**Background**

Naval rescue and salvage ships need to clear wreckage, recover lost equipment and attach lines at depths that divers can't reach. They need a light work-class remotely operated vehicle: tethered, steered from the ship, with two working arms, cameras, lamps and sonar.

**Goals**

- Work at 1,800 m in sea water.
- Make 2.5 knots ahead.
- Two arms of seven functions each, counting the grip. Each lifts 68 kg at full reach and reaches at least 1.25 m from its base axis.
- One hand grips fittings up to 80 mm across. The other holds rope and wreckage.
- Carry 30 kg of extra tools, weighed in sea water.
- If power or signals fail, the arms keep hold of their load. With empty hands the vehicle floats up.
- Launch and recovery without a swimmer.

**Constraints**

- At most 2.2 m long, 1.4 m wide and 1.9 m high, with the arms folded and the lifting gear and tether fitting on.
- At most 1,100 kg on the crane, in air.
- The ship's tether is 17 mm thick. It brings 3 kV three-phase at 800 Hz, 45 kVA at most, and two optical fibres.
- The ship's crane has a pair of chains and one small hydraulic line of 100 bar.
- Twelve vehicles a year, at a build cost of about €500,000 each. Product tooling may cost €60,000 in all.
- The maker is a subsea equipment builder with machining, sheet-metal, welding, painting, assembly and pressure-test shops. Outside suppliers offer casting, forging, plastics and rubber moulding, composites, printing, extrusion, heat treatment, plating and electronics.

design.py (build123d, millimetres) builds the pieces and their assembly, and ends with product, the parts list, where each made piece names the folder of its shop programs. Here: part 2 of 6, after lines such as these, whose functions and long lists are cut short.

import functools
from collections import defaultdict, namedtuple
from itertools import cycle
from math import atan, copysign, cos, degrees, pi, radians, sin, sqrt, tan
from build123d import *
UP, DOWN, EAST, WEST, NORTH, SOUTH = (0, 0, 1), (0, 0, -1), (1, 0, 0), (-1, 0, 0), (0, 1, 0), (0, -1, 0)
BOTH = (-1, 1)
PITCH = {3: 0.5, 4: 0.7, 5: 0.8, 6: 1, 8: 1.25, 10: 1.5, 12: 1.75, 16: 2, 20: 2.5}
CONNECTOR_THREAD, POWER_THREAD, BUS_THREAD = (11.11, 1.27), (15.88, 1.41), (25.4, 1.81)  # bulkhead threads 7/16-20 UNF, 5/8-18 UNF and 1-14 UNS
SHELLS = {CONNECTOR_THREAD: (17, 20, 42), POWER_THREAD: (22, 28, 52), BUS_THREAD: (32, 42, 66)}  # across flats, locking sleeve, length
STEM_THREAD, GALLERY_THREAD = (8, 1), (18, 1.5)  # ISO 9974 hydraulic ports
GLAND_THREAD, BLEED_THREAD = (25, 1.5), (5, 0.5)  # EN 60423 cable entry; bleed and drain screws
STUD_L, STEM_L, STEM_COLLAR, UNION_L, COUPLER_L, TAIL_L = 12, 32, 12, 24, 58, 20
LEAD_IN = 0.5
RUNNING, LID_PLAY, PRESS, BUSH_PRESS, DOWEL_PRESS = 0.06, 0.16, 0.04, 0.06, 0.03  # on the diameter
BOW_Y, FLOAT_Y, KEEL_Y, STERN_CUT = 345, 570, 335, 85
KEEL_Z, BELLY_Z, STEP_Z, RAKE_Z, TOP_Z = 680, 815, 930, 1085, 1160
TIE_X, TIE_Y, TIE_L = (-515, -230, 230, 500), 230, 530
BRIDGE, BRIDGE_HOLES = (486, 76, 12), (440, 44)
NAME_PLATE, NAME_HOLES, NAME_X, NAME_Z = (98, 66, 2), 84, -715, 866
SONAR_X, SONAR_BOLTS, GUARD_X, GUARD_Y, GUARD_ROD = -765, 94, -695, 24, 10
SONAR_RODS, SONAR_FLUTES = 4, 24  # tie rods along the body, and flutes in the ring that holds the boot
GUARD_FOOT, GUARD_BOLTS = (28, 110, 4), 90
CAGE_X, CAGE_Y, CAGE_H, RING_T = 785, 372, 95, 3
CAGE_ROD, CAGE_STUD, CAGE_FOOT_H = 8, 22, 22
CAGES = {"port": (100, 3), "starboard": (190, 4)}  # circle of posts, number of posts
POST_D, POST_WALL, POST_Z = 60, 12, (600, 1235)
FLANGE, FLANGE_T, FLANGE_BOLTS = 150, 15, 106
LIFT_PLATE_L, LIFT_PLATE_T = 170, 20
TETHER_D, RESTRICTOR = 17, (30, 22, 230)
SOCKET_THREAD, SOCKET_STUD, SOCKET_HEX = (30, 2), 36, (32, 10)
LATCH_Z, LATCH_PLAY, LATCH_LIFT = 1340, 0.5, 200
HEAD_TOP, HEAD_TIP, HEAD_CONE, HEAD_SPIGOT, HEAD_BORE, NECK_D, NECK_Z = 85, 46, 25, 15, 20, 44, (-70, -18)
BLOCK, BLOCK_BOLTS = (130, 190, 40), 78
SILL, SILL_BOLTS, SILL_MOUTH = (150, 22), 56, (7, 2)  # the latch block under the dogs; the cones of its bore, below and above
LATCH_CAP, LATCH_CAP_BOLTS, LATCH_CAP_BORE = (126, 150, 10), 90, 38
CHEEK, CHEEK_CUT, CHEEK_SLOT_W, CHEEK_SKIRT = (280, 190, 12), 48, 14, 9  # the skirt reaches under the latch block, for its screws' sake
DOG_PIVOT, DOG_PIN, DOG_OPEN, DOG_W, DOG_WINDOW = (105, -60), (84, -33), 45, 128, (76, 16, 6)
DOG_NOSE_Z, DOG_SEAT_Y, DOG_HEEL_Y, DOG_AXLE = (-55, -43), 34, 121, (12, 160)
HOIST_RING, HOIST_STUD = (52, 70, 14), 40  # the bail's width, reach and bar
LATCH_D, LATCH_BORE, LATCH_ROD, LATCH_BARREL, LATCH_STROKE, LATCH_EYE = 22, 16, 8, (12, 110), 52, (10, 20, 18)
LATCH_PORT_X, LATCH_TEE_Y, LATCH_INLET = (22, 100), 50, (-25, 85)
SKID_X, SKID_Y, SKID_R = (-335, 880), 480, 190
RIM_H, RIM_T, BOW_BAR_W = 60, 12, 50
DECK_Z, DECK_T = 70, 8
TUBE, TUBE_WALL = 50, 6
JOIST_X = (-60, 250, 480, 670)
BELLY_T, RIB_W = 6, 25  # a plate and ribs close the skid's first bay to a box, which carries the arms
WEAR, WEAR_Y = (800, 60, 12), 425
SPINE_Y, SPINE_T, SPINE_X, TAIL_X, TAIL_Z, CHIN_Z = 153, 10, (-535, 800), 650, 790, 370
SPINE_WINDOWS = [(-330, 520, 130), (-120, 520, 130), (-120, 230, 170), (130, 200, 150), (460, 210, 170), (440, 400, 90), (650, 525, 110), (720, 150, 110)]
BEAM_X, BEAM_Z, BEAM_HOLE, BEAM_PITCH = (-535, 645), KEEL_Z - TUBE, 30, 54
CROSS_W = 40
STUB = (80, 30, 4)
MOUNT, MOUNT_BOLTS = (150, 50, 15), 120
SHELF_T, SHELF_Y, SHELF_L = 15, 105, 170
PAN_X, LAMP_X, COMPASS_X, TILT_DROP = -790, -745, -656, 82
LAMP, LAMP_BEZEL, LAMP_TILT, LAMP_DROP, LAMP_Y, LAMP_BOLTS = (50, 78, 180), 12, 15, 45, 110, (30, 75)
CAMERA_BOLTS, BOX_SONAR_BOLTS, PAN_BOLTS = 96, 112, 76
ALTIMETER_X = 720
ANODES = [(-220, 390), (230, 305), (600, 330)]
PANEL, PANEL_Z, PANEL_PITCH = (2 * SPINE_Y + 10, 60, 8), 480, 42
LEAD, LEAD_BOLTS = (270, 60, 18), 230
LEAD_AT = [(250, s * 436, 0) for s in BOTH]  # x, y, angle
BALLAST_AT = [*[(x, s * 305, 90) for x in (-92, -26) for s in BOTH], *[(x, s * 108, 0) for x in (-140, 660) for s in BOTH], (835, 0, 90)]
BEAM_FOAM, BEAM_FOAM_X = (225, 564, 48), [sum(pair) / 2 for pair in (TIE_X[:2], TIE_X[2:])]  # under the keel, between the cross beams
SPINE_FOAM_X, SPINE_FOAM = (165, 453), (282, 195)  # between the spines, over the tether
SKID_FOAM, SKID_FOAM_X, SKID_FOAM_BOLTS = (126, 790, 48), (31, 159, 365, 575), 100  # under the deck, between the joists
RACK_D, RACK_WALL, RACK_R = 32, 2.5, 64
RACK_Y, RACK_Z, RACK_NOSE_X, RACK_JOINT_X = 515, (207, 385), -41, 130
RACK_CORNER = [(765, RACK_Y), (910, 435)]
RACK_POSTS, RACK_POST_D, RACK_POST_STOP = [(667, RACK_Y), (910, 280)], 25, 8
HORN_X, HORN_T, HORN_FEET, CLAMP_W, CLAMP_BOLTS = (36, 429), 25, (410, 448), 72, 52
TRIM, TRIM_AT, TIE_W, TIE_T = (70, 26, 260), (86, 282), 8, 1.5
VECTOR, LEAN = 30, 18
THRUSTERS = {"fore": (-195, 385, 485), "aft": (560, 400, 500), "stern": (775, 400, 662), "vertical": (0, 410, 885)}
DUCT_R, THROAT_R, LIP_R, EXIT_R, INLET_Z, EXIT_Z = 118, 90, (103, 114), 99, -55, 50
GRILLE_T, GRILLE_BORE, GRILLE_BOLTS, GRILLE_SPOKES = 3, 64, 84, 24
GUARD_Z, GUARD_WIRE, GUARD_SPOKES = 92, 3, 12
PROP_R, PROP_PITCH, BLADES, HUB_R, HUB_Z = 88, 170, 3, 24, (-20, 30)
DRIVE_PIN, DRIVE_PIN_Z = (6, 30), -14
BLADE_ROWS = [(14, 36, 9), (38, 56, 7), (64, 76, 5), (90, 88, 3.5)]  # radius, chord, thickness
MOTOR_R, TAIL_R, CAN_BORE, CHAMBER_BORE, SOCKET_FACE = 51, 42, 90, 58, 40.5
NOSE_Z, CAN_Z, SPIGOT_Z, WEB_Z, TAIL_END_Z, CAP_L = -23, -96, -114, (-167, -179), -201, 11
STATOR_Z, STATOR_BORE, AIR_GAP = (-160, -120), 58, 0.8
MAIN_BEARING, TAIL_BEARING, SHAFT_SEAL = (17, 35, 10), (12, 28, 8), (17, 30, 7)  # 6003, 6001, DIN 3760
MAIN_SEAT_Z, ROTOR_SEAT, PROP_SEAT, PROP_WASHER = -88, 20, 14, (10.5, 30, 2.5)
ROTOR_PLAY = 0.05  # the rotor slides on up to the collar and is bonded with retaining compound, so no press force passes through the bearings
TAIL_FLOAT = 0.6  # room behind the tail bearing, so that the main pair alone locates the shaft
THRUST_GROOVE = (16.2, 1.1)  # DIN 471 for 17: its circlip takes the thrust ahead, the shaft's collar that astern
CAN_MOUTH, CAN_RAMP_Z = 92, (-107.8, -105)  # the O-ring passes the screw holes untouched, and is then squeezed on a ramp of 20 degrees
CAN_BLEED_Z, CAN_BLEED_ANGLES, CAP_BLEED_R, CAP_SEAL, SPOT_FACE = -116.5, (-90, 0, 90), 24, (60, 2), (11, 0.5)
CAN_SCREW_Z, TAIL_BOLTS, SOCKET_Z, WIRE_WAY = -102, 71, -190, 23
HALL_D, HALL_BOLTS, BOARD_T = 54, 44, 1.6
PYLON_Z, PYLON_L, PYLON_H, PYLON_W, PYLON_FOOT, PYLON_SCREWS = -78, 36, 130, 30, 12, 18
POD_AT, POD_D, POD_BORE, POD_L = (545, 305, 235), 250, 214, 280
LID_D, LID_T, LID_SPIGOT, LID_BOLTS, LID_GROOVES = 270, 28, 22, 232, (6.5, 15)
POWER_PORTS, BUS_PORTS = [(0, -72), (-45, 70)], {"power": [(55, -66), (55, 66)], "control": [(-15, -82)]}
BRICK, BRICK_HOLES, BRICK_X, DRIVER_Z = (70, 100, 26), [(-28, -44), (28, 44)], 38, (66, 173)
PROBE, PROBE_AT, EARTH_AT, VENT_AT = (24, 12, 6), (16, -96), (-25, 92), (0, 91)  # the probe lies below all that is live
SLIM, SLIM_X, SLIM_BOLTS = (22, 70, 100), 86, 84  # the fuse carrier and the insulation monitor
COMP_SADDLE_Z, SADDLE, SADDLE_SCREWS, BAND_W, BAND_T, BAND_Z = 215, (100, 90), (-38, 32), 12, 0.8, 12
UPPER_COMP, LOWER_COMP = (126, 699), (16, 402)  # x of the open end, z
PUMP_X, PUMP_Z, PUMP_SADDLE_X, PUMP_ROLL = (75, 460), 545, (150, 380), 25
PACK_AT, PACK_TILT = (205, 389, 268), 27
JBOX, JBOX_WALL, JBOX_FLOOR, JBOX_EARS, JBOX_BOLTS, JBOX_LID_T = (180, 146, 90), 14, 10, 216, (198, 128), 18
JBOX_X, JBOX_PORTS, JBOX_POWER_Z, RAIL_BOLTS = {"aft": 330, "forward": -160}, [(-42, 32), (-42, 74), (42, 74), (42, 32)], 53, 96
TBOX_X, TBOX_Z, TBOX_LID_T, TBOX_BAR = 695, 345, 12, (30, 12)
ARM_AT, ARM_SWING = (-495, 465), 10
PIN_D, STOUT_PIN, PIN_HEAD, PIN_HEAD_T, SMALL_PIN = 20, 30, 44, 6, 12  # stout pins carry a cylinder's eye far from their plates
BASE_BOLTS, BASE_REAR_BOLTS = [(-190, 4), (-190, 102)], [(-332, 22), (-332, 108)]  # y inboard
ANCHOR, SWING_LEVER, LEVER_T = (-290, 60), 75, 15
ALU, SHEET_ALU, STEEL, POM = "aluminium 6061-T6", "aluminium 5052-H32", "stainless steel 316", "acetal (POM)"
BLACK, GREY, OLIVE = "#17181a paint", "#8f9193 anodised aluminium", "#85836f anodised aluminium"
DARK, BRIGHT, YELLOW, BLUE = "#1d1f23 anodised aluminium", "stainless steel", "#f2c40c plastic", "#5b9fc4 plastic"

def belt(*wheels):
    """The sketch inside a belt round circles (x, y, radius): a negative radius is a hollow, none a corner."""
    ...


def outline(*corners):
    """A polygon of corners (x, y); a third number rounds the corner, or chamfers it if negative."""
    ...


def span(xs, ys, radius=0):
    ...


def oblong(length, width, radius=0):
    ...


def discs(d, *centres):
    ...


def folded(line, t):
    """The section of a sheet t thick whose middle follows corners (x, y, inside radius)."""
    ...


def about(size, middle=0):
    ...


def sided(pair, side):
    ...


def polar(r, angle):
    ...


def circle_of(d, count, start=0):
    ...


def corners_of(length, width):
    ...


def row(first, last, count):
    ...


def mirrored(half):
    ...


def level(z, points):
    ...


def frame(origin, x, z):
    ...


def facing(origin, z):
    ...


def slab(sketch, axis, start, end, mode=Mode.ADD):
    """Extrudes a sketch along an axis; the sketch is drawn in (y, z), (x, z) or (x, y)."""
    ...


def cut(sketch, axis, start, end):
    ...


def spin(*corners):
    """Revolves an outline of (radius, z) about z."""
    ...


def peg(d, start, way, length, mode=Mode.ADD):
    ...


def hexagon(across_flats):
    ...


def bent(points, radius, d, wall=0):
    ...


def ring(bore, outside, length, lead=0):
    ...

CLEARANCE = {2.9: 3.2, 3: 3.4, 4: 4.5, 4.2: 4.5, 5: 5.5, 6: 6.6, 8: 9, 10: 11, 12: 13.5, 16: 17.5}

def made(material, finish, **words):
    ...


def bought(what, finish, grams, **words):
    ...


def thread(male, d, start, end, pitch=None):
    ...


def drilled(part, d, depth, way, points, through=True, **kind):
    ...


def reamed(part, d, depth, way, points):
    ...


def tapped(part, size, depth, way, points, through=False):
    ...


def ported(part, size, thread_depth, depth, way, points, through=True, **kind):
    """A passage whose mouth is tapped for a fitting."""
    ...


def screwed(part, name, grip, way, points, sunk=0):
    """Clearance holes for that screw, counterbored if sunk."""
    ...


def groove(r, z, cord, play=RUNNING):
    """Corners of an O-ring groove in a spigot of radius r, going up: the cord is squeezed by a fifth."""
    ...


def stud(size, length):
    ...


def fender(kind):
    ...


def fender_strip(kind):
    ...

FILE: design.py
@made("rubber EPDM", "black rubber")
def make_stern_fender():
    return fender("stern")


@made(STEEL, BRIGHT)
def make_bow_strip():
    return fender_strip("bow")


@made(STEEL, BRIGHT)
def make_flare_strip():
    return fender_strip("flare")


@made(STEEL, BRIGHT)
def make_short_strip():
    return fender_strip("short")


@made(STEEL, BRIGHT)
def make_aft_strip():
    return fender_strip("aft")


@made(STEEL, BRIGHT)
def make_stern_strip():
    return fender_strip("stern")


@made(ALU, DARK)
def make_bridge_plate():
    with BuildPart() as part:
        slab(oblong(*BRIDGE[:2], 10), "z", 0, BRIDGE[2])
        screwed(part, "ISO10642 M8x35", BRIDGE[2], DOWN, level(BRIDGE[2], corners_of(*BRIDGE_HOLES)))
    return part.part


@made(STEEL, BRIGHT)
def make_name_plate():
    with BuildPart() as part:
        slab(oblong(*NAME_PLATE[:2], 2), "z", 0, NAME_PLATE[2])
        screwed(part, "ISO7380 M5x12", NAME_PLATE[2], DOWN, [(x, 0, NAME_PLATE[2]) for x in about(NAME_HOLES)])
    return part.part


@bought("scanning sonar, 325 and 675 kHz, 24 V 10 W", "#23262e plastic", 1700)
def make_sonar_body():
    with BuildPart() as part:
        spin((0, 0), (54, 0), (54, 8), (38, 8), (38, 66), (0, 66))
        slab(discs(4, *circle_of(77, SONAR_RODS)), "z", 8, 66)
        screwed(part, "ISO4762 M5x20", 8, DOWN, level(8, circle_of(SONAR_BOLTS, 4, 45)))
    return part.part


@bought("scanning sonar, 325 and 675 kHz, 24 V 10 W", "#2f7fd0 plastic", 500)
def make_sonar_head():
    with BuildPart() as part:
        spin((0, 66), (41, 66), (41, 88, -2), (37, 88), (37, 126, 5), (0, 126))
        cut(discs(6, *circle_of(85, SONAR_FLUTES, 180 / SONAR_FLUTES)), "z", 66, 88)
    return part.part


SONAR_GUARD_LINE, SONAR_GUARD_BEND = [(x, s * GUARD_Y, z) for s in BOTH for x, z in [(0, 0), (0, 112), (-40, 152), (-112, 152)][::-s]], 16


@made(STEEL, BRIGHT)
def make_sonar_guard():
    return bent(SONAR_GUARD_LINE, SONAR_GUARD_BEND, GUARD_ROD)


@made(STEEL, BRIGHT)
def make_guard_foot():
    with BuildPart() as part:
        slab(oblong(*GUARD_FOOT[:2], 5), "z", 0, GUARD_FOOT[2])
        cut(discs(GUARD_ROD + 0.4, *[(0, s * GUARD_Y) for s in BOTH]), "z", 0, GUARD_FOOT[2])
        screwed(part, "ISO7380 M8x25", GUARD_FOOT[2], DOWN, [(0, y, GUARD_FOOT[2]) for y in about(GUARD_BOLTS)])
    return part.part


@made(STEEL, BRIGHT, threads=[thread(True, CAGE_ROD, (0, 0, -CAGE_STUD), (0, 0, CAGE_FOOT_H + 2))])
def make_cage_post():
    with BuildPart() as part:
        peg(CAGE_ROD, (0, 0, -CAGE_STUD), UP, CAGE_H + CAGE_STUD)
        tapped(part, 4, 10, DOWN, [(0, 0, CAGE_H)])
    return part.part


@made(POM, "#55585c plastic")
def make_cage_foot():
    """A round nut that locks the post in its insert."""
    with BuildPart() as part:
        spin((0, 0), (10, 0, -LEAD_IN), (10, CAGE_FOOT_H, -LEAD_IN), (0, CAGE_FOOT_H))
        tapped(part, CAGE_ROD, CAGE_FOOT_H, DOWN, [(0, 0, CAGE_FOOT_H)], through=True)
    return part.part


def cage_ring(d, posts):
    with BuildPart() as part:
        add(ring(d - 13, d + 13, RING_T))
        screwed(part, "ISO7380 M4x10", RING_T, DOWN, level(RING_T, circle_of(d, posts, 90)))
    return part.part


@made(STEEL, BRIGHT)
def make_flasher_ring():
    return cage_ring(*CAGES["port"])


@made(STEEL, BRIGHT)
def make_transponder_ring():
    return cage_ring(*CAGES["starboard"])


def socket_hole(part, at, way, size=CONNECTOR_THREAD):
    tapped(part, size, STUD_L + 1, way, [at])


def socket_boss(part, at, way):
    """A flat seat on a round housing, for a connector's face seal."""
    face = Vector(at) - Vector(way)
    peg(SHELLS[CONNECTOR_THREAD][1], face, way, 5)
    socket_hole(part, face, way)


def flanged_instrument(d, height, bolts, *socket, screw_name="ISO4762 M5x20", domed=False):
    with BuildPart() as part:
        slab(belt(*[(x, 0, 8) for x in about(bolts)]), "z", 0, 6)
        seam = [(d / 2, height / 3 - 1), (d / 2 - 1, height / 3), (d / 2, height / 3 + 1)] * domed
        spin((0, 0), (d / 2, 0), *seam, (d / 2, height, d / 2 - 4 if domed else d / 6), (0, height))
        screwed(part, screw_name, 6, DOWN, level(6, circle_of(bolts, 2)))
        if socket:
            socket_boss(part, *socket)
    return part.part


@bought("self-contained recovery flasher", BRIGHT, 450)
def make_flasher():
    return flanged_instrument(38, 80, CAGES["port"][0] - 40)


@bought("acoustic positioning transponder, 24 V 5 W", "#55585c plastic", 1200)
def make_transponder():
    return flanged_instrument(90, 30, CAGES["starboard"][0] - 40)


# ---------------------------------------------------------------- lift point

@made(STEEL, BRIGHT)
def make_lift_post():
    with BuildPart() as part:
        add(ring(POST_D - 2 * POST_WALL, POST_D, POST_Z[1] - POST_Z[0]))
    return part.part


@made(STEEL, BRIGHT)
def make_lift_head():
    """Butt-welded on the post and dressed flush. Its cone parts the dogs, its shoulder hangs on them, and the tether is anchored in its top."""
    r, spigot, foot = POST_D / 2, POST_D / 2 - POST_WALL - 0.2, POST_Z[1] - LATCH_Z
    low = foot - HEAD_SPIGOT
    with BuildPart() as part:
        spin((0, low), (spigot, low, -1), (spigot, foot), (r, foot, -8), (r, NECK_Z[0]), (NECK_D / 2, NECK_Z[0]), (NECK_D / 2, NECK_Z[1]), (r, NECK_Z[1]),
             (r, HEAD_TOP - HEAD_CONE), (HEAD_TIP / 2, HEAD_TOP), (0, HEAD_TOP))
        tapped(part, SOCKET_THREAD, SOCKET_STUD + 4, DOWN, [(0, 0, HEAD_TOP)])
        for z, way in ((HEAD_TOP, DOWN), (low, UP)):
            drilled(part, HEAD_BORE, (HEAD_TOP - low) / 2 + 1, way, [(0, 0, z)])
    return part.part


@made(STEEL, BRIGHT)
def make_post_flange():
    with BuildPart() as part:
        slab(oblong(FLANGE, FLANGE, 20), "z", 0, FLANGE_T)
        cut(discs(POST_D + 0.4), "z", 0, FLANGE_T)
        screwed(part, "ISO4762 M16x60", FLANGE_T, DOWN, level(FLANGE_T, corners_of(FLANGE_BOLTS, FLANGE_BOLTS)))
    return part.part


BLOCK_WALL, BLOCK_Z, SILL_Z = (BLOCK[0] - POST_D) / 2, HEAD_TOP - BLOCK[2] / 2, (SILL[1] - CHEEK[1]) / 2


def head_block(part, length, thick, bolts):
    slab(oblong(BLOCK[0], length, 3), "z", *about(thick))
    cut(discs(POST_D + LATCH_PLAY), "z", *about(thick))
    for s in BOTH:
        tapped(part, 12, 22, (-s, 0, 0), [(s * BLOCK[0] / 2, y, 0) for y in about(2 * bolts)])


@made(STEEL, BRIGHT)
def make_lift_block():
    """Takes the hoist rings at its sides and the latch's cap on top."""
    with BuildPart() as part:
        head_block(part, *BLOCK[1:], BLOCK_BOLTS)
        tapped(part, 10, 23, DOWN, level(BLOCK[2] / 2, corners_of(LATCH_CAP_BOLTS, LATCH_CAP_BOLTS)))
        for s in BOTH:
            ported(part, (20, PITCH[20]), BLOCK_WALL - 3, BLOCK_WALL + 2, (-s, 0, 0), [(s * BLOCK[0] / 2, 0, 0)])
    return part.part


@made(STEEL, BRIGHT)
def make_latch_block():
    """Its cone finds the head as the latch slides down the tether. The shut dogs lie on it, so that their axles carry little of the lift."""
    r = (POST_D + LATCH_PLAY) / 2
    with BuildPart() as part:
        head_block(part, *SILL, SILL_BOLTS)
        for s, mouth in zip(BOTH, SILL_MOUTH):
            with Locations(facing((0, 0, s * SILL[1] / 2), (0, 0, -s))):
                Cone(r + mouth, r, mouth, align=(Align.CENTER, Align.CENTER, Align.MIN), mode=Mode.SUBTRACT)
    return part.part


@made(STEEL, BRIGHT)
def make_latch_cap():
    """Rests on the head while the chains are slack; only then have the dogs room to swing up and out of the neck."""
    with BuildPart() as part:
        slab(oblong(*LATCH_CAP[:2], 5), "z", 0, LATCH_CAP[2])
        cut(discs(LATCH_CAP_BORE), "z", 0, LATCH_CAP[2])
        screwed(part, "ISO4762 M10x30", LATCH_CAP[2], DOWN, level(LATCH_CAP[2], corners_of(LATCH_CAP_BOLTS, LATCH_CAP_BOLTS)))
    return part.part


DOG_SEAT_Z = SILL_Z + SILL[1] / 2
DOG_WINDOW_Z = about(DOG_WINDOW[1], DOG_PIVOT[1])


@made(STEEL, BRIGHT)
def make_latch_dog():
    """Its weight and the ram's spring shut it, and the vehicle's weight holds it shut."""
    nose = NECK_D / 2 + LATCH_PLAY
    with BuildPart() as part:
        slab(outline((DOG_SEAT_Y, DOG_SEAT_Z), (DOG_HEEL_Y, DOG_SEAT_Z, 2), (DOG_HEEL_Y, DOG_NOSE_Z[1] - 4, 2), (DOG_PIN[0] - 2, DOG_PIN[1] + 14, 10),
                     (DOG_SEAT_Y + 14, DOG_NOSE_Z[1], 20), (nose, DOG_NOSE_Z[1], -LEAD_IN), (nose, DOG_NOSE_Z[0], 3)), "x", *about(DOG_W))
        cut(span(about(DOG_WINDOW[0]), DOG_WINDOW_Z, 5.5), "y", DOG_HEEL_Y - DOG_WINDOW[2], DOG_HEEL_Y)
        drilled(part, DOG_AXLE[0] + 0.2, DOG_W, WEST, [(DOG_W / 2, *DOG_PIVOT)])
        for s in BOTH:  # either end may face the ram
            tapped(part, 8, 16, (-s, 0, 0), [(s * DOG_W / 2, *DOG_PIN)])
    return part.part


def dog_pin_at(angle):
    return tuple(Vector(DOG_PIVOT) + (Vector(DOG_PIN) - Vector(DOG_PIVOT)).rotate(Axis.Z, -angle))[:2]


@made(STEEL, BRIGHT)
def make_lift_cheek():
    """The outer ends of its slots stop the open dogs, so that the floating ram opens both."""
    t, (stop, before) = CHEEK[2], (Vector(dog_pin_at(angle)) for angle in (DOG_OPEN, DOG_OPEN - 1))
    end = stop - (stop - before).normalized() * (CHEEK_SLOT_W - LATCH_EYE[0]) / 2
    with BuildPart() as part:
        slab(span(about(CHEEK[0]), (-CHEEK[1] / 2 - CHEEK_SKIRT, CHEEK[1] / 2), -CHEEK_CUT), "z", 0, t)
        for s in BOTH:
            cut(belt((s * DOG_PIN[0], DOG_PIN[1] + 1.6, CHEEK_SLOT_W / 2), (s * end.X, end.Y, CHEEK_SLOT_W / 2)), "z", 0, t)
        screwed(part, "ISO4762 M12x30", t, DOWN, [(s * y, z, t) for y, z in ((BLOCK_BOLTS, BLOCK_Z), (SILL_BOLTS, SILL_Z)) for s in BOTH])
        drilled(part, 20.5, t, DOWN, [(0, BLOCK_Z, t)])
        reamed(part, DOG_AXLE[0] - DOWEL_PRESS, t, DOWN, [(s * DOG_PIVOT[0], DOG_PIVOT[1], t) for s in BOTH])
    return part.part


@bought("swivel hoist ring M20 x 40, working load 2.5 t in any direction", "steel", 1100, threads=stud((20, PITCH[20]), HOIST_STUD))
def make_hoist_ring():  # the pair bears five times the vehicle's weight; the bail is drawn fixed, as it stands under load
    wide, reach, bar = HOIST_RING
    with BuildPart() as part:
        spin((0, -HOIST_STUD), (10, -HOIST_STUD, -1.5), (10, 0), (27, 0), (27, 8, -1), (18, 8), (18, 31), (0, 31))
        slab(hexagon(30), "z", 31, 43)
        peg(bar + 4, (-wide / 2 - 9, 0, 19), EAST, wide + 18)
        add(bent(level(19, [(-wide / 2, 0), (-wide / 2, reach), (wide / 2, reach), (wide / 2, 0)]), wide / 2 - 1, bar))
    return part.part


LATCH_RAM = f"spring-return hydraulic cylinder {LATCH_BORE}/{LATCH_ROD} x {LATCH_STROKE} with two eyes, both ports piped to one quick coupling, stainless, 100 bar"
LATCH_AXIS, LATCH_GLAND_X, LATCH_PISTON_L = LATCH_D / 2 + 1, LATCH_BARREL[1] - 6, 8
LATCH_FLOOR_X = LATCH_GLAND_X - LATCH_PISTON_L - LATCH_STROKE
LATCH_SHOULDER = (BLOCK[0] - DOG_W) / 2 + CHEEK[2] + LATCH_EYE[2] + 1


def latch_eye(x):
    slab(discs(LATCH_EYE[1], (x, 0)), "z", LATCH_PLAY, LATCH_PLAY + LATCH_EYE[2])
    cut(discs(LATCH_EYE[0] + RUNNING, (x, 0)), "z", 0, LATCH_D)


@bought(LATCH_RAM, BRIGHT, 380)
def make_latch_release():
    """Floats between the dogs. A hose from the ship's crane works it; oil stands on both sides of the piston, which keeps the sea from the spring."""
    (near, far), (inlet_x, inlet_y) = LATCH_PORT_X, LATCH_INLET
    with BuildPart() as part:
        peg(LATCH_ROD, (0, 0, LATCH_AXIS), EAST, LATCH_BARREL[0])
        peg(LATCH_D, (LATCH_BARREL[0], 0, LATCH_AXIS), EAST, LATCH_BARREL[1] - LATCH_BARREL[0])
        latch_eye(0)
        for x, height in ((near, LATCH_TEE_Y), (far, LATCH_TEE_Y / 2 + 6)):
            peg(8, (x, 0, LATCH_AXIS), NORTH, height)
            slab(hexagon(10).moved(Pos(x, LATCH_AXIS)), "y", 13, 19)
        slab(hexagon(10).moved(Pos(LATCH_TEE_Y, LATCH_AXIS)), "x", *about(34, near))
        add(bent(level(LATCH_AXIS, [(far, LATCH_TEE_Y / 2), (far - 26, LATCH_TEE_Y / 2), (near + 28, LATCH_TEE_Y), (inlet_x, LATCH_TEE_Y), LATCH_INLET]), 14, 6))
        peg(14, (inlet_x, inlet_y, LATCH_AXIS), NORTH, STEM_L)
        peg(LATCH_BORE, (LATCH_FLOOR_X, 0, LATCH_AXIS), EAST, LATCH_GLAND_X - LATCH_FLOOR_X, Mode.SUBTRACT)
        peg(LATCH_ROD + RUNNING, (LATCH_GLAND_X, 0, LATCH_AXIS), EAST, LATCH_BARREL[1] - LATCH_GLAND_X, Mode.SUBTRACT)
    return part.part


@bought(LATCH_RAM, "chrome", 90)
def make_latch_rod():
    back = LATCH_FLOOR_X + 1
    with BuildPart() as part:
        peg(LATCH_BORE - RUNNING, (back, 0, LATCH_AXIS), EAST, LATCH_PISTON_L)
        peg(LATCH_ROD, (back, 0, LATCH_AXIS), EAST, 2 * DOG_PIN[0] - back)
        latch_eye(2 * DOG_PIN[0])
    return part.part


@bought(f"shoulder screw {LATCH_EYE[0]} x {LATCH_SHOULDER:g}, M8, A4", BRIGHT, 34, material=STEEL, threads=stud((8, PITCH[8]), 13))
def make_latch_screw():
    r, neck = (LATCH_EYE[0] - DOWEL_PRESS) / 2, LATCH_SHOULDER
    with BuildPart() as part:
        spin((0, -13), (4, -13, -LEAD_IN), (4, 0), (r, 0), (r, neck), (8, neck), (8, neck + 7, -LEAD_IN), (0, neck + 7))
        cut(hexagon(5), "z", neck + 3, neck + 7)
    return part.part


TERMINATION = "tether termination: stainless socket with the aramid strength member potted in it, working load 15 kN, and bend restrictor"


@bought(TERMINATION, BRIGHT, 185, threads=stud(SOCKET_THREAD, SOCKET_STUD))
def make_tether_socket():
    """Screws into the lift head, and is slim enough for the latch to pass over it; the cores and fibres run on through it, free of load."""
    with BuildPart() as part:
        slab(hexagon(SOCKET_HEX[0]), "z", 0, SOCKET_HEX[1])
        spin((0, 0), (SOCKET_THREAD[0] / 2, 0), (SOCKET_THREAD[0] / 2, -SOCKET_STUD, -1), (0, -SOCKET_STUD))
        cut(discs(TETHER_D + 0.5), "z", -SOCKET_STUD, SOCKET_HEX[1])
    return part.part


@bought(TERMINATION, "black rubber", 90)
def make_bend_restrictor():
    root, tip, length = RESTRICTOR
    inside = (TETHER_D + 0.5) / 2
    with BuildPart() as part:
        spin((inside, 0), (root / 2, 0), (root / 2, 0.6 * length), (tip / 2, length), (inside, length))
    return part.part


# ---------------------------------------------------------------- frame

def thruster_place(kind, side):
    x, y, z = THRUSTERS[kind]
    along, across = polar(1, VECTOR)
    upright, outward = polar(1, LEAN)
    jet, pylon = {"fore": ((along, side * across, 0), UP), "vertical": ((0, side * outward, -upright), (0, -side * upright, -outward))}.get(
        kind, ((-along, side * across, 0), (-across, -side * along, 0)))
    return frame((x, side * y, z), pylon, jet)


def pack_place(side):
    """A valve pack leans back behind the rack: z is square to the manifold's top face, x runs aft."""
    out, up = polar(1, PACK_TILT)
    return frame((PACK_AT[0], side * PACK_AT[1], PACK_AT[2]), EAST, (0, side * out, up))


def under_arms(points):
    """Where points of the arms' base plates lie in plan."""
    return [(ARM_AT[0] - x, s * (ARM_AT[1] - y)) for s in BOTH for x, y in points]


STUB_ROOT = frame((PYLON_H + MOUNT[2], 0, PYLON_Z), NORTH, EAST)
STUB_L = ((thruster_place("aft", 1) * STUB_ROOT).position.Y - SPINE_Y) / cos(radians(VECTOR))
MAST_TOP = frame((PYLON_H + MOUNT[2] + STUB[1] / 2, 0, PYLON_Z - MOUNT[1]), NORTH, UP)
MAST_L = ((thruster_place("vertical", 1) * MAST_TOP).position.Z - KEEL_Z) / cos(radians(LEAN))
DECK_X, DECK_Y = (SKID_X[0] + BOW_BAR_W, SKID_X[1] - RIM_T), SKID_Y - RIM_T
RIM_LINE = level(0, mirrored([(DECK_X[0], SKID_Y - RIM_T / 2), (SKID_X[1] - RIM_T / 2, SKID_Y - RIM_T / 2)]))
SPINE_GAP = 2 * (SPINE_Y - SPINE_T)
WEAR_X = (JOIST_X[0] + JOIST_X[-1]) / 2
LEADS = [Pos(x, y, DECK_Z) * Rot(0, 0, angle) for x, y, angle in LEAD_AT + BALLAST_AT]


def saddle_screws(x, z):
    return [(x + s * SADDLE_SCREWS[1], z + SADDLE_SCREWS[0]) for s in BOTH]


def box_section(w, h, wall, axis, start, end):
    slab(oblong(w, h), axis, start, end)
    cut(oblong(w - 2 * wall, h - 2 * wall), axis, start, end)


@made(SHEET_ALU, BLACK)
def make_skid_rim():
    line = [RIM_LINE[0][:2], *[(x, y, SKID_R - RIM_T / 2) for x, y, _ in RIM_LINE[1:3]], RIM_LINE[3][:2]]
    with BuildPart() as part:
        slab(folded(line, RIM_T), "z", *about(RIM_H))
    return part.part


@made(ALU, BLACK)
def make_bow_bar():
    with BuildPart() as part:
        Box(BOW_BAR_W, 2 * SKID_Y, RIM_H)
        tapped(part, 12, 28, DOWN, [(x - SKID_X[0] - BOW_BAR_W / 2, y, RIM_H / 2) for x, y in under_arms(BASE_BOLTS)])
    return part.part


@made(ALU, BLACK)
def make_joist():
    with BuildPart() as part:
        box_section(TUBE, TUBE, TUBE_WALL, "y", -DECK_Y, DECK_Y)
        tapped(part, 6, TUBE_WALL, UP, [(0, s * WEAR_Y, -TUBE / 2) for s in BOTH], through=True)
        drilled(part, 12, TUBE_WALL, UP, [(0, y, -TUBE / 2) for y in about(600)])  # flood holes
    return part.part


BAY_X = (DECK_X[0], JOIST_X[0] - TUBE / 2)
BELLY_TOP = DECK_Z - DECK_T - TUBE + BELLY_T
RIB_Y = [y for _, y in under_arms(BASE_REAR_BOLTS)]
WEB_AT_Y = about(2 * SPINE_Y - SPINE_T)


@made(ALU, BLACK)
def make_arm_rib():  # takes an arm's rear bolt
    with BuildPart() as part:
        slab(span(BAY_X, about(RIB_W)), "z", BELLY_TOP, DECK_Z - DECK_T)
        tapped(part, 12, 31, DOWN, [(under_arms(BASE_REAR_BOLTS)[0][0], 0, DECK_Z - DECK_T)])
    return part.part


@made(ALU, BLACK)
def make_spine_rib():  # carries a spine on through the box
    with BuildPart() as part:
        slab(span(BAY_X, about(SPINE_T)), "z", BELLY_TOP, DECK_Z - DECK_T)
    return part.part


@made(ALU, BLACK)
def make_belly_plate():
    """Welded all round, and through its slots to the ribs. Its holes flood each cell, and let a key reach the swing cylinders' anchor pins."""
    with BuildPart() as part:
        slab(span(BAY_X, about(2 * DECK_Y)), "z", -BELLY_T, 0)
        anchors = under_arms([ANCHOR])
        cut(discs(30, *anchors, *[(anchors[0][0], y) for y in row(-250, 250, 3)]), "z", -BELLY_T, 0)
        cut(discs(16, *[(anchors[0][0], s * DECK_Y) for s in BOTH]), "z", -BELLY_T, 0)
        for y in (*RIB_Y, *WEB_AT_Y):
            for x in about(100, sum(BAY_X) / 2):
                cut(belt((x - 25, y, 4), (x + 25, y, 4)), "z", -BELLY_T, 0)
    return part.part


@made(ALU, BLACK)
def make_deck():
    with BuildPart() as part:
        slab(outline(*mirrored([(DECK_X[0], DECK_Y), (680, DECK_Y), (680, 415, 10), (790, 415, 10), (790, 270, 10), (DECK_X[1], 270)])), "z", 0, DECK_T)
        for s in BOTH:  # lightening windows
            for xs, ys in (((60, 210), (185, 385)), ((290, 350), (185, 385)), ((520, 575), (185, 430))):
                cut(span(xs, sided(ys, s), 20), "z", 0, DECK_T)
        cut(discs(PIN_HEAD + 6, (ALTIMETER_X, 0), *under_arms([ANCHOR])), "z", 0, DECK_T)
        drilled(part, CLEARANCE[12], DECK_T, DOWN, level(DECK_T, under_arms(BASE_REAR_BOLTS)))
        screwed(part, "ISO4762 M10x25", DECK_T, UP, [(x, s * y, 0) for x in HORN_X for y in HORN_FEET for s in BOTH])
        tapped(part, 8, DECK_T, DOWN, [Vector(x, y, DECK_T) + p for x, y, angle in LEAD_AT + BALLAST_AT for p in circle_of(LEAD_BOLTS, 2, angle)], through=True)
        tapped(part, 6, DECK_T, DOWN, [(x, y, DECK_T) for x in SKID_FOAM_X for y in about(SKID_FOAM_BOLTS)], through=True)
        tapped(part, 6, DECK_T, DOWN, [(at + x, y, DECK_T) for at in JBOX_X.values() for x, y in corners_of(*JBOX_BOLTS)], through=True)
        tapped(part, 5, DECK_T, DOWN, [(ALTIMETER_X, y, DECK_T) for y in about(CAMERA_BOLTS)], through=True)
    return part.part


@made("HDPE", "black plastic")
def make_wear_strip():
    with BuildPart() as part:
        slab(oblong(*WEAR[:2]), "z", 0, WEAR[2])
        cut(discs(14, *[(x - WEAR_X, 0) for x in JOIST_X]), "z", 0, 7)
        screwed(part, "ISO4762 M6x12", WEAR[2] - 7, UP, [(x - WEAR_X, 0, 7) for x in JOIST_X])
    return part.part

@made(ALU, BLACK)
def make_spine():
    saddles = [p for x in PUMP_SADDLE_X for p in saddle_screws(x, PUMP_Z)] + saddle_screws(LOWER_COMP[0] + COMP_SADDLE_Z, LOWER_COMP[1])
    with BuildPart() as part:
        slab(outline((DECK_X[0], DECK_Z), (SPINE_X[1], DECK_Z), (SPINE_X[1], TAIL_Z, 5), (TAIL_X, TAIL_Z, 20), (TAIL_X, BEAM_Z, 4), (SPINE_X[0], BEAM_Z),
                     (SPINE_X[0], CHIN_Z, 10), (-420, CHIN_Z, 60), (DECK_X[0], 220, 60)), "z", 0, SPINE_T)
        for x, z, d in SPINE_WINDOWS:
            cut(discs(d, (x, z)), "z", 0, SPINE_T)
        tapped(part, 6, SPINE_T, DOWN, level(SPINE_T, saddles), through=True)
        tapped(part, 8, SPINE_T, DOWN, level(SPINE_T, ANODES), through=True)
        tapped(part, 6, 14, SOUTH, [(x, BEAM_Z, SPINE_T / 2) for x in BEAM_FOAM_X])
        tapped(part, 5, 10, WEST, [(SPINE_X[1], z, SPINE_T / 2) for z in about(PANEL[1] - 24, PANEL_Z)])
    return part.part


@made(ALU, BLACK)
def make_side_beam():
    saddle = saddle_screws(UPPER_COMP[0] + COMP_SADDLE_Z, UPPER_COMP[1] - BEAM_Z - TUBE / 2)
    lightening = [x for x in range(-470, BEAM_X[1] - TUBE, BEAM_PITCH) if not saddle[0][0] - BEAM_HOLE < x < saddle[1][0] + BEAM_HOLE]
    with BuildPart() as part:
        box_section(TUBE, TUBE, TUBE_WALL, "x", *BEAM_X)
        drilled(part, BEAM_HOLE, TUBE, NORTH, [(x, -TUBE / 2, 0) for x in lightening])
        for s in BOTH:
            tapped(part, 6, TUBE_WALL, (0, -s, 0), [(x, s * TUBE / 2, z) for x, z in saddle], through=True)
    return part.part


@made(ALU, BLACK)
def make_cross_beam():
    with BuildPart() as part:
        Box(CROSS_W, 2 * (KEEL_Y - TUBE), TUBE)
        tapped(part, 12, 30, DOWN, [(0, s * TIE_Y, TUBE / 2) for s in BOTH])
        tapped(part, 16, 24, UP, [(0, 0, -TUBE / 2)])
    return part.part


@made(ALU, BLACK)
def make_lift_plate():
    with BuildPart() as part:
        slab(oblong(LIFT_PLATE_L, SPINE_GAP), "z", 0, LIFT_PLATE_T)
        cut(discs(40), "z", 0, LIFT_PLATE_T)
        drilled(part, CLEARANCE[16], LIFT_PLATE_T, DOWN, level(LIFT_PLATE_T, corners_of(FLANGE_BOLTS, FLANGE_BOLTS)))
    return part.part


@made(ALU, BLACK)
def make_box_bar():  # two carry the termination box
    with BuildPart() as part:
        slab(oblong(TBOX_BAR[0], SPINE_GAP), "z", -TBOX_BAR[1], 0)
        tapped(part, 6, TBOX_BAR[1], DOWN, [(0, y, 0) for y in about(JBOX_BOLTS[1])], through=True)
    return part.part


def mitred_stub(length, angle):
    with BuildPart() as part:
        box_section(*STUB, "z", 0, 2 * length)
        split(bisect_by=Plane((0, 0, length), z_dir=(0, sin(radians(angle)), -cos(radians(angle)))))
        drilled(part, 12, STUB[1], NORTH, [(0, -STUB[1] / 2, length / 2)])  # flood hole
    return part.part


@made(ALU, BLACK)
def make_thruster_stub():
    return mitred_stub(STUB_L, VECTOR)


@made(ALU, BLACK)
def make_thruster_mast():
    return mitred_stub(MAST_L, LEAN)


@made(ALU, BLACK)
def make_thruster_mount():
    with BuildPart() as part:
        slab(oblong(*MOUNT[:2]), "z", -MOUNT[2], 0)
        tapped(part, 10, MOUNT[2], DOWN, [(x, 0, 0) for x in about(MOUNT_BOLTS)], through=True)
    return part.part


@made(ALU, BLACK)
def make_bow_shelf():
    with BuildPart() as part:
        slab(outline(*mirrored([(PAN_X - 50, 45, 15), (PAN_X + 10, SHELF_Y, 15), (BEAM_X[0], SHELF_Y)])), "z", -SHELF_T, 0)
        cut(span((-618, -580), about(130), 15), "z", -SHELF_T, 0)  # cable way
        tapped(part, 6, SHELF_T, DOWN, [(x, s * LAMP_BOLTS[1], 0) for x in about(LAMP_BOLTS[0], LAMP_X) for s in BOTH], through=True)
        tapped(part, 5, SHELF_T, DOWN, [(x, y, 0) for x, bolts in ((PAN_X, BOX_SONAR_BOLTS), (COMPASS_X, CAMERA_BOLTS)) for y in about(bolts)], through=True)
        screwed(part, "ISO4762 M6x16", SHELF_T, DOWN, [(PAN_X + x, y, 0) for x, y in circle_of(PAN_BOLTS, 4, 45)], sunk=7)
    return part.part


@made(ALU, BLACK)
def make_camera_shelf():
    with BuildPart() as part:
        slab(outline(*mirrored([(-SHELF_L / 2, SPINE_GAP / 2), (0, SPINE_GAP / 2), (SHELF_L / 2, 50, 15)])), "z", -SHELF_T, 0)
        tapped(part, 5, SHELF_T, DOWN, [(0, y, 0) for y in about(CAMERA_BOLTS)], through=True)
    return part.part


@bought("zinc disc anode 90 x 20", "zinc", 850, material="zinc")
def make_anode():
    with BuildPart() as part:
        spin((0, 0), (45, 0), (40, 20, 6), (0, 20))
        screwed(part, "ISO4762 M8x20", 20, DOWN, [(0, 0, 20)], sunk=9)
    return part.part


@bought("lead trim ingot 3 kg", "#6f747c paint", 3100, material="lead")
def make_trim_lead():
    with BuildPart() as part:
        slab(oblong(*LEAD[:2], 4), "z", 0, LEAD[2])
        screwed(part, "ISO4762 M8x16", LEAD[2], DOWN, [(x, 0, LEAD[2]) for x in about(LEAD_BOLTS)], sunk=9)
    return part.part


FOAM_BLOCK = "coated syntactic foam trim block for 2,000 m, 435 kg/m3, with bolt sleeves"


@bought(f"{FOAM_BLOCK}, 6.1 l", "black plastic", 2660, material="resin")
def make_beam_foam():
    with BuildPart() as part:
        slab(oblong(*BEAM_FOAM[:2], 15), "z", 0, BEAM_FOAM[2])
        screwed(part, "ISO4762 M6x40", BEAM_FOAM[2], DOWN, [(0, y, BEAM_FOAM[2]) for y in WEB_AT_Y], sunk=19)
    return part.part


@bought(f"{FOAM_BLOCK}, 15.8 l", "black plastic", 6900, material="resin")
def make_spine_foam():
    wide, high = SPINE_FOAM
    with BuildPart() as part:
        slab(span(SPINE_FOAM_X, about(wide), 15), "z", -high, 0)
        screwed(part, "ISO4762 M16x180", high, UP, [(TIE_X[2], 0, -high)], sunk=35)
    return part.part


@bought(f"{FOAM_BLOCK}, 4.8 l", "black plastic", 2090, material="resin")
def make_skid_foam():
    with BuildPart() as part:
        slab(oblong(*SKID_FOAM[:2], 15), "z", -SKID_FOAM[2], 0)
        screwed(part, "ISO4762 M6x40", SKID_FOAM[2], UP, [(0, y, -SKID_FOAM[2]) for y in about(SKID_FOAM_BOLTS)], sunk=15.5)
    return part.part


# ---------------------------------------------------------------- rack

RAIL_LINE = level(0, mirrored([(RACK_JOINT_X, RACK_Y), *RACK_CORNER]))
RACK_H = RACK_Z[1] - RACK_Z[0]
NOSE_LINE = [(0, 0, 0), (RACK_NOSE_X - RACK_JOINT_X, 0, 0), (RACK_NOSE_X - RACK_JOINT_X, 0, RACK_H), (0, 0, RACK_H)]


@made(STEEL, BRIGHT)
def make_rack_rail():
    with BuildPart() as part:
        add(bent([*RAIL_LINE[:3], (RACK_CORNER[1][0], 0, 0)], RACK_R, RACK_D, RACK_WALL))
        mirror(about=Plane.XZ)
        drilled(part, RACK_POST_D + 0.4, RACK_D / 2, DOWN, level(RACK_D / 2, mirrored(RACK_POSTS)), through=False)
    return part.part


@made(STEEL, BRIGHT)
def make_rack_nose():
    return bent(NOSE_LINE, RACK_R, RACK_D, RACK_WALL)


@made(STEEL, BRIGHT)
def make_rack_post():
    with BuildPart() as part:
        add(ring(RACK_POST_D - 2 * RACK_WALL, RACK_POST_D, RACK_H - 2 * RACK_POST_STOP))
        drilled(part, 5, 2 * RACK_WALL, EAST, [(-RACK_POST_D / 2, 0, 30)])  # flood hole
    return part.part


@made(ALU, DARK)
def make_rack_horn():
    """Carries the lower rail out from the deck: x runs inboard from the rail, y up."""
    deck, feet = DECK_Z - RACK_Z[0], [RACK_Y - y for y in HORN_FEET]
    with BuildPart() as part:
        slab(outline((-CLAMP_W / 2, 0), (-CLAMP_W / 2, -80, 70), (feet[1] - 16, deck), (feet[0] + 16, deck), (feet[0] + 16, deck + 35, 15),
                     (CLAMP_W / 2, -60, 50), (CLAMP_W / 2, 0)), "z", *about(HORN_T))
        cut(discs(RACK_D), "z", *about(HORN_T))
        tapped(part, 6, 14, SOUTH, [(x, 0, 0) for x in about(CLAMP_BOLTS)])
        tapped(part, 10, 20, NORTH, [(x, deck, 0) for x in feet])
    return part.part


@made(ALU, DARK)
def make_rack_clamp():
    with BuildPart() as part:
        slab(outline((-CLAMP_W / 2, 1), (CLAMP_W / 2, 1), (CLAMP_W / 2, 24, 3), (-CLAMP_W / 2, 24, 3)), "z", *about(HORN_T))
        cut(discs(RACK_D), "z", *about(HORN_T))
        screwed(part, "ISO4762 M6x30", 23, SOUTH, [(x, 24, 0) for x in about(CLAMP_BOLTS)], sunk=6)
    return part.part


@bought("zinc trim bar 3.3 kg", "zinc", 3300, material="zinc")
def make_trim_bar():
    with BuildPart() as part:
        slab(oblong(*TRIM[1:], 3), "x", *about(TRIM[0]))
    return part.part


def strap_loop(wheels, width, t, axis):
    with BuildPart() as part:
        slab(belt(*[(x, y, r + t) for x, y, r in wheels]), axis, *about(width))
        cut(belt(*wheels), axis, *about(width))
    return part.part


@bought("nylon cable tie band 8 x 750", "white plastic", 9, material="PA6", flexible=True)
def make_upright_tie():
    rail, (low, high), (out, back) = (TRIM[1] + RACK_D) / 2, about(TRIM[2] - 6), about(TRIM[1] - 6)
    return strap_loop([(out, low, 3), (back, low, 3), *[(rail, z - TRIM_AT[1], RACK_D / 2) for z in RACK_Z], (back, high, 3), (out, high, 3)], TIE_W, TIE_T,
                      "x")


@bought("nylon cable tie band 8 x 450", "white plastic", 6, material="PA6", flexible=True)
def make_level_tie():
    x, y = TRIM[0] / 2, TRIM[1] / 2
    return strap_loop([(RACK_NOSE_X - TRIM_AT[0], y + RACK_D / 2, RACK_D / 2), (-x, -y - TIE_T, 0.1), (x, -y - TIE_T, 0.1), (x, y, 0.1)], TIE_W, TIE_T, "z")


# ---------------------------------------------------------------- thruster

GRILLE_Z = INLET_Z - GRILLE_T
MAIN_BACK_Z = MAIN_SEAT_Z - 2 * MAIN_BEARING[2]
SHAFT_END_Z = WEB_Z[0] - TAIL_BEARING[2] - 0.5
NOSE_RING_Z = SPIGOT_Z + 4
CAN_SCREWS = [Vector(*polar(1, angle)) for angle in (60, 180, 300)]
LIP_SCREWS, EXIT_SCREWS = circle_of(sum(LIP_R), 4, 45), circle_of(THROAT_R + EXIT_R, 4, 45)
PYLON_HOLES = about(PYLON_SCREWS, PYLON_Z)


@made(ALU, DARK)
def make_thruster_nose():
    spigot, land, seal, seat = (CAN_BORE - RUNNING) / 2, (CAN_MOUTH - RUNNING) / 2, SHAFT_SEAL[1] / 2, MAIN_BEARING[1] / 2
    with BuildPart() as part:
        spin((seat, SPIGOT_Z, -LEAD_IN), (spigot, SPIGOT_Z, -LEAD_IN), *groove(CAN_BORE / 2, NOSE_RING_Z, 2.5),
             (spigot, CAN_RAMP_Z[1] - 0.5), (land, CAN_RAMP_Z[1] + 0.5), (land, CAN_Z), (MOTOR_R, CAN_Z, -LEAD_IN), (MOTOR_R, GRILLE_Z, -1),
             (GRILLE_BORE / 2 - 0.2, GRILLE_Z), (GRILLE_BORE / 2 - 0.2, INLET_Z + 2), (HUB_R, NOSE_Z), (seal, NOSE_Z, -LEAD_IN), (seal, NOSE_Z - SHAFT_SEAL[2]),
             (seal - 1.5, NOSE_Z - SHAFT_SEAL[2]), (seal - 1.5, MAIN_SEAT_Z), (seat, MAIN_SEAT_Z),
             (seat, MAIN_BACK_Z), (seat + 1, MAIN_BACK_Z), (seat + 1, MAIN_BACK_Z - 1.6), (seat, MAIN_BACK_Z - 1.6))  # groove to DIN 472
        tapped(part, 5, 10, DOWN, level(GRILLE_Z, circle_of(GRILLE_BOLTS, 4, 45)))
        tapped(part, 8, 18, WEST, [(MOTOR_R, 0, z) for z in PYLON_HOLES])
        for out in CAN_SCREWS:
            tapped(part, 4, 9, -out, [out * land + (0, 0, CAN_SCREW_Z)])
    return part.part


@made(ALU, DARK)
def make_motor_can():
    seat, floor = TAIL_BEARING[1] / 2, WEB_Z[0] - TAIL_BEARING[2] - TAIL_FLOAT
    with BuildPart() as part:
        spin((CAN_BORE / 2, CAN_RAMP_Z[0]), (CAN_MOUTH / 2, CAN_RAMP_Z[1]), (CAN_MOUTH / 2, CAN_Z, -1),
             (MOTOR_R, CAN_Z, -LEAD_IN), (MOTOR_R, WEB_Z[0] + 4), (TAIL_R, WEB_Z[1]), (TAIL_R, TAIL_END_Z, -LEAD_IN),
             (CHAMBER_BORE / 2, TAIL_END_Z, -LEAD_IN),
             (CHAMBER_BORE / 2, WEB_Z[1]), (seat - 3, WEB_Z[1]), (seat - 3, floor), (seat, floor), (seat, WEB_Z[0], -LEAD_IN), (CAN_BORE / 2 - 3, WEB_Z[0]),
             (CAN_BORE / 2 - 3, STATOR_Z[0]), (CAN_BORE / 2, STATOR_Z[0]))
        for out in CAN_SCREWS:
            screwed(part, "ISO7380 M4x12", 7, -out, [out * MOTOR_R + (0, 0, CAN_SCREW_Z)])
        tapped(part, 4, 10, UP, level(TAIL_END_Z, circle_of(TAIL_BOLTS, 4, 45)))
        tapped(part, 3, 6, UP, level(WEB_Z[1], circle_of(HALL_BOLTS, 2, 90)))
        drilled(part, 8, WEB_Z[0] - WEB_Z[1], UP, [(WIRE_WAY, 0, WEB_Z[1])])
        drilled(part, 20, TAIL_R - SOCKET_FACE, WEST, [(TAIL_R, 0, SOCKET_Z)], False, flat=True)
        tapped(part, CONNECTOR_THREAD, STUD_L + 1, WEST, [(SOCKET_FACE, 0, SOCKET_Z)], through=True)
        for angle in CAN_BLEED_ANGLES:  # however a level thruster is mounted, one of these is on top
            out = Vector(*polar(1, angle))
            drilled(part, *SPOT_FACE, -out, [out * MOTOR_R + (0, 0, CAN_BLEED_Z)], False, flat=True)
            tapped(part, BLEED_THREAD, MOTOR_R - CAN_BORE / 2, -out, [out * (MOTOR_R - SPOT_FACE[1]) + (0, 0, CAN_BLEED_Z)], through=True)
    return part.part


CAP_WELL = 0.8 * CAP_SEAL[1]


@made(ALU, DARK)
def make_motor_cap():
    """Oil from a compensator comes in at its middle; it is turned so that its bleed screw is on top."""
    well = CAP_SEAL[0] / 2 + CAP_SEAL[1]
    with BuildPart() as part:
        spin((TAIL_R, 0, -LEAD_IN), (TAIL_R, -CAP_L, -LEAD_IN), (0, -CAP_L), (0, -CAP_WELL), (well, -CAP_WELL), (well, 0))
        screwed(part, "ISO7380 M4x20", CAP_L, UP, level(-CAP_L, circle_of(TAIL_BOLTS, 4, 45)))
        for size, x in ((STEM_THREAD, 0), (BLEED_THREAD, CAP_BLEED_R)):
            tapped(part, size, CAP_L - CAP_WELL, UP, [(x, 0, -CAP_L)], through=True)
    return part.part


MOTOR = "frameless brushless motor 90 x 40, oil-cooled, 600 V 2.2 kW, 8 N m"


@bought(MOTOR, "copper", 1250)
def make_stator():
    inside, outside, (low, high) = STATOR_BORE / 2, (CAN_BORE - RUNNING) / 2, STATOR_Z
    with BuildPart() as part:
        spin((inside, low), (inside + 2, low), (inside + 2, low - 5, 2), (outside - 4, low - 5, 2), (outside - 4, low), (outside, low, -LEAD_IN),
             (outside, high), (outside - 4, high), (outside - 4, high + 5, 2), (inside + 2, high + 5, 2), (inside + 2, high), (inside, high))
    return part.part


@bought(MOTOR, "steel", 660)
def make_rotor():
    return ring(ROTOR_SEAT, STATOR_BORE - 2 * AIR_GAP, STATOR_Z[1] - STATOR_Z[0], LEAD_IN)


SHAFT_THREAD = (HUB_Z[1] + PROP_WASHER[2], HUB_Z[1] + 17)


@made(STEEL, BRIGHT, threads=[thread(True, 10, (0, 0, SHAFT_THREAD[0]), (0, 0, SHAFT_THREAD[1]))])
def make_propeller_shaft():
    tail, rotor, main, lip, hub = (d / 2 for d in (TAIL_BEARING[0] + 0.01, ROTOR_SEAT - ROTOR_PLAY, MAIN_BEARING[0] + 0.01, SHAFT_SEAL[0] - 0.04, PROP_SEAT - 0.2))
    root, flank = THRUST_GROOVE[0] / 2, MAIN_SEAT_Z + THRUST_GROOVE[1]
    with BuildPart() as part:
        spin((0, SHAFT_END_Z), (tail, SHAFT_END_Z, -0.3), (tail, WEB_Z[0]), (8, WEB_Z[0]), (8, STATOR_Z[0] - 2), (rotor, STATOR_Z[0] - 2, -LEAD_IN),
             (rotor, STATOR_Z[1]), (11.2, STATOR_Z[1]),
             (11.2, MAIN_BACK_Z), (main, MAIN_BACK_Z), (main, MAIN_SEAT_Z), (root, MAIN_SEAT_Z), (root, flank), (main, flank),
             (main, flank + 2), (lip, flank + 3), (lip, HUB_Z[0], -LEAD_IN), (hub, HUB_Z[0]),
             (hub, HUB_Z[1], -0.3), (3.9, HUB_Z[1]), (3.9, SHAFT_THREAD[0]), (5, SHAFT_THREAD[0]), (5, SHAFT_THREAD[1], -1), (0, SHAFT_THREAD[1]))
        reamed(part, DRIVE_PIN[0] - DOWEL_PRESS, PROP_SEAT, WEST, [(PROP_SEAT / 2, 0, DRIVE_PIN_Z)])
    return part.part


@bought("large washer ISO 7093 M10", BRIGHT, 12, material=STEEL)
def make_propeller_washer():
    """The nut draws it against the shaft's shoulder, flush with the hub."""
    return ring(*PROP_WASHER)


@bought("rotary pressure shaft seal 17 x 30 x 7, FKM, 5 bar", "black rubber", 8, material="rubber FKM")
def make_shaft_seal():
    return lip_seal(*SHAFT_SEAL)


def lip_seal(shaft, outside, width):
    with BuildPart() as part:
        spin((outside / 2, 0, -LEAD_IN), (outside / 2, width), (shaft / 2 + 1, width), (shaft / 2 - 0.2, 2), (shaft / 2 + 1.5, 1), (shaft / 2 + 2.5, width - 2),
             (outside / 2 - 2, width - 2), (outside / 2 - 2, 0))
    return part.part


def circlip(inside, outside, t, gap):
    with BuildPart() as part:
        add(ring(inside, outside, t))
        cut(span((0, outside), about(gap)), "z", 0, t)
    return part.part


@bought("circlip DIN 472 35 x 1.5", "steel", 4, material="spring steel", flexible=True)
def make_bore_circlip():
    return circlip(30, 37, 1.5, 8)


@bought("circlip DIN 471 17 x 1", "steel", 0.8, material="spring steel", flexible=True)
def make_thrust_circlip():
    return circlip(THRUST_GROOVE[0], 21, 1, 3)


@bought("NdFeB disc magnet 10 x 3, N35SH, nickel-plated, magnetised across its diameter", "steel", 2)
def make_hall_magnet():  # the Hall board reads the direction of its field
    with BuildPart() as part:
        peg(10, (0, 0, 0), UP, 3)
    return part.part


@made("FR4", "green plastic")
def make_hall_board():
    with BuildPart() as part:
        slab(discs(HALL_D), "z", 0, BOARD_T)
        cut(span((WIRE_WAY - 6, HALL_D), about(HALL_D)), "z", 0, BOARD_T)
        screwed(part, "ISO4762 M3x6", BOARD_T, DOWN, level(BOARD_T, circle_of(HALL_BOLTS, 2, 90)))
    return part.part


@made("PA12", "#77797c plastic")
def make_propeller():
    middle = sum(HUB_Z) / 2
    with BuildPart() as blade:
        for r, chord, thick in BLADE_ROWS:
            with BuildSketch(Plane.YZ.offset(r)):
                with Locations((0, middle)):
                    Ellipse(chord / 2, thick / 2, rotation=degrees(atan(PROP_PITCH / (2 * pi * r))))
        loft()
        Cylinder(PROP_R, 4 * HUB_Z[1], rotation=(0, 0, 180), mode=Mode.INTERSECT)
    with BuildPart() as part:
        spin((0, HUB_Z[0]), (HUB_R, HUB_Z[0]), (HUB_R, HUB_Z[1], 7), (0, HUB_Z[1]))
        with PolarLocations(0, BLADES, start_angle=180 / BLADES):
            add(blade.part)
        cut(discs(PROP_SEAT), "z", *HUB_Z)
        cut(oblong(DRIVE_PIN[1] + 2, DRIVE_PIN[0] + 0.3), "z", HUB_Z[0], DRIVE_PIN_Z + DRIVE_PIN[0] / 2)
    return part.part


@made("HDPE", BLUE)
def make_nozzle():
    with BuildPart() as part:
        spin((LIP_R[0], INLET_Z), (LIP_R[1], INLET_Z), (DUCT_R + 1, INLET_Z + 10, 18), (DUCT_R - 5, 0, 250), (EXIT_R, EXIT_Z), (THROAT_R, EXIT_Z),
             (THROAT_R, INLET_Z + 25, 60))
        drilled(part, 3.3, 20, UP, level(INLET_Z, LIP_SCREWS), through=False)
        drilled(part, 2.3, 14, DOWN, level(EXIT_Z, EXIT_SCREWS), through=False)
    return part.part


@made(STEEL, BRIGHT)
def make_inlet_grille():
    """Guards the inlet; its four wide spokes carry the nozzle."""
    with BuildPart() as part:
        with BuildSketch():
            for outside, inside in ((LIP_R[1], LIP_R[0] - 1), (78, 75), (MOTOR_R, GRILLE_BORE / 2)):
                Circle(outside)
                Circle(inside, mode=Mode.SUBTRACT)
            for count, width in ((GRILLE_SPOKES, GRILLE_T), (4, 14)):
                with PolarLocations((MOTOR_R + LIP_R[0]) / 2, count, start_angle=45):
                    Rectangle(LIP_R[0] - MOTOR_R + 4, width)
        extrude(amount=GRILLE_T)
        screwed(part, "ISO4762 M5x12", GRILLE_T, DOWN, level(GRILLE_T, circle_of(GRILLE_BOLTS, 4, 45)))
        screwed(part, "TAPPING 4.2x19", GRILLE_T, UP, level(0, LIP_SCREWS))
    return part.part


@bought("conical wire propeller guard 198, stainless", BRIGHT, 210, material=STEEL)
def make_wire_guard():
    foot, tip = Vector((THROAT_R + EXIT_R) / 2, 0, GUARD_WIRE * 0.6), Vector(12, 0, GUARD_Z - EXIT_Z)
    with BuildPart() as part:
        add(ring(2 * THROAT_R + 2, 2 * EXIT_R, GUARD_WIRE))
        peg(34, (0, 0, tip.Z - 5), UP, 7)
        with Locations((0, 0, (foot.Z + tip.Z) / 2)):
            Torus((foot.X + tip.X) / 2, GUARD_WIRE * 0.4, rotation=(0, 0, 15))
        for k in range(GUARD_SPOKES):
            start, end = (p.rotate(Axis.Z, 360 * k / GUARD_SPOKES) for p in (foot, tip))
            peg(GUARD_WIRE, start, end - start, (end - start).length)
        screwed(part, "TAPPING 2.9x13", GUARD_WIRE, DOWN, level(GUARD_WIRE, EXIT_SCREWS))
    return part.part


@made(ALU, DARK)
def make_pylon():
    neck = PYLON_H - PYLON_FOOT
    with BuildPart() as part:
        slab(outline(*mirrored([(MOTOR_R - 10, PYLON_W / 2), (neck, PYLON_W / 2, 20), (neck, MOUNT[0] / 2, 2), (PYLON_H, MOUNT[0] / 2)])), "z",
             *about(PYLON_L, PYLON_Z))
        cut(discs(2 * MOTOR_R), "z", *about(PYLON_L, PYLON_Z))
        screwed(part, "ISO4762 M8x80", PYLON_H - MOTOR_R + 1, WEST, [(PYLON_H, 0, z) for z in PYLON_HOLES], sunk=14)
        screwed(part, "ISO4762 M10x25", PYLON_FOOT, EAST, [(neck, y, PYLON_Z) for y in about(MOUNT_BOLTS)])
    return part.part


# ---------------------------------------------------------------- pressure pods

@made(ALU, DARK)
def make_pod_tube():
    with BuildPart() as part:
        add(ring(POD_BORE, POD_D, POD_L, 1.5))
        for z, way in ((0, UP), (POD_L, DOWN)):
            tapped(part, 6, 14, way, level(z, circle_of(LID_BOLTS, 6)))
    return part.part


def pod_lid(part, *ports):
    spigot = (POD_BORE - LID_PLAY) / 2
    spin((0, -LID_T), (LID_D / 2, -LID_T, -3), (LID_D / 2, 0, -1), (spigot, 0), *[p for z in LID_GROOVES for p in groove(POD_BORE / 2, z, 3.5, LID_PLAY)],
         (spigot, LID_SPIGOT, -1), (0, LID_SPIGOT))
    screwed(part, "ISO4762 M6x40", LID_T, UP, level(-LID_T, circle_of(LID_BOLTS, 6)))
    for size, points in ports:
        ported(part, size, STUD_L + 3, LID_T + LID_SPIGOT, UP, level(-LID_T, points))
    if ports:
        tapped(part, 5, 13, DOWN, [(*EARTH_AT, LID_SPIGOT)])
        ported(part, GALLERY_THREAD, 14, LID_T + LID_SPIGOT, UP, [(*VENT_AT, -LID_T)])


@made(ALU, DARK)
def make_pod_end():
    with BuildPart() as part:
        pod_lid(part)
        tapped(part, 12, 18, DOWN, [(0, 0, LID_SPIGOT)])
    return part.part


@made(ALU, DARK)
def make_power_lid():
    with BuildPart() as part:
        pod_lid(part, (POWER_THREAD, POWER_PORTS), (BUS_THREAD, BUS_PORTS["power"]))
        tapped(part, 4, 8, DOWN, [(s * BRICK_X + x, y, LID_SPIGOT) for s in BOTH for x, y in BRICK_HOLES])
        tapped(part, 4, 9, DOWN, level(LID_SPIGOT, corners_of(2 * SLIM_X, SLIM_BOLTS)))
    return part.part
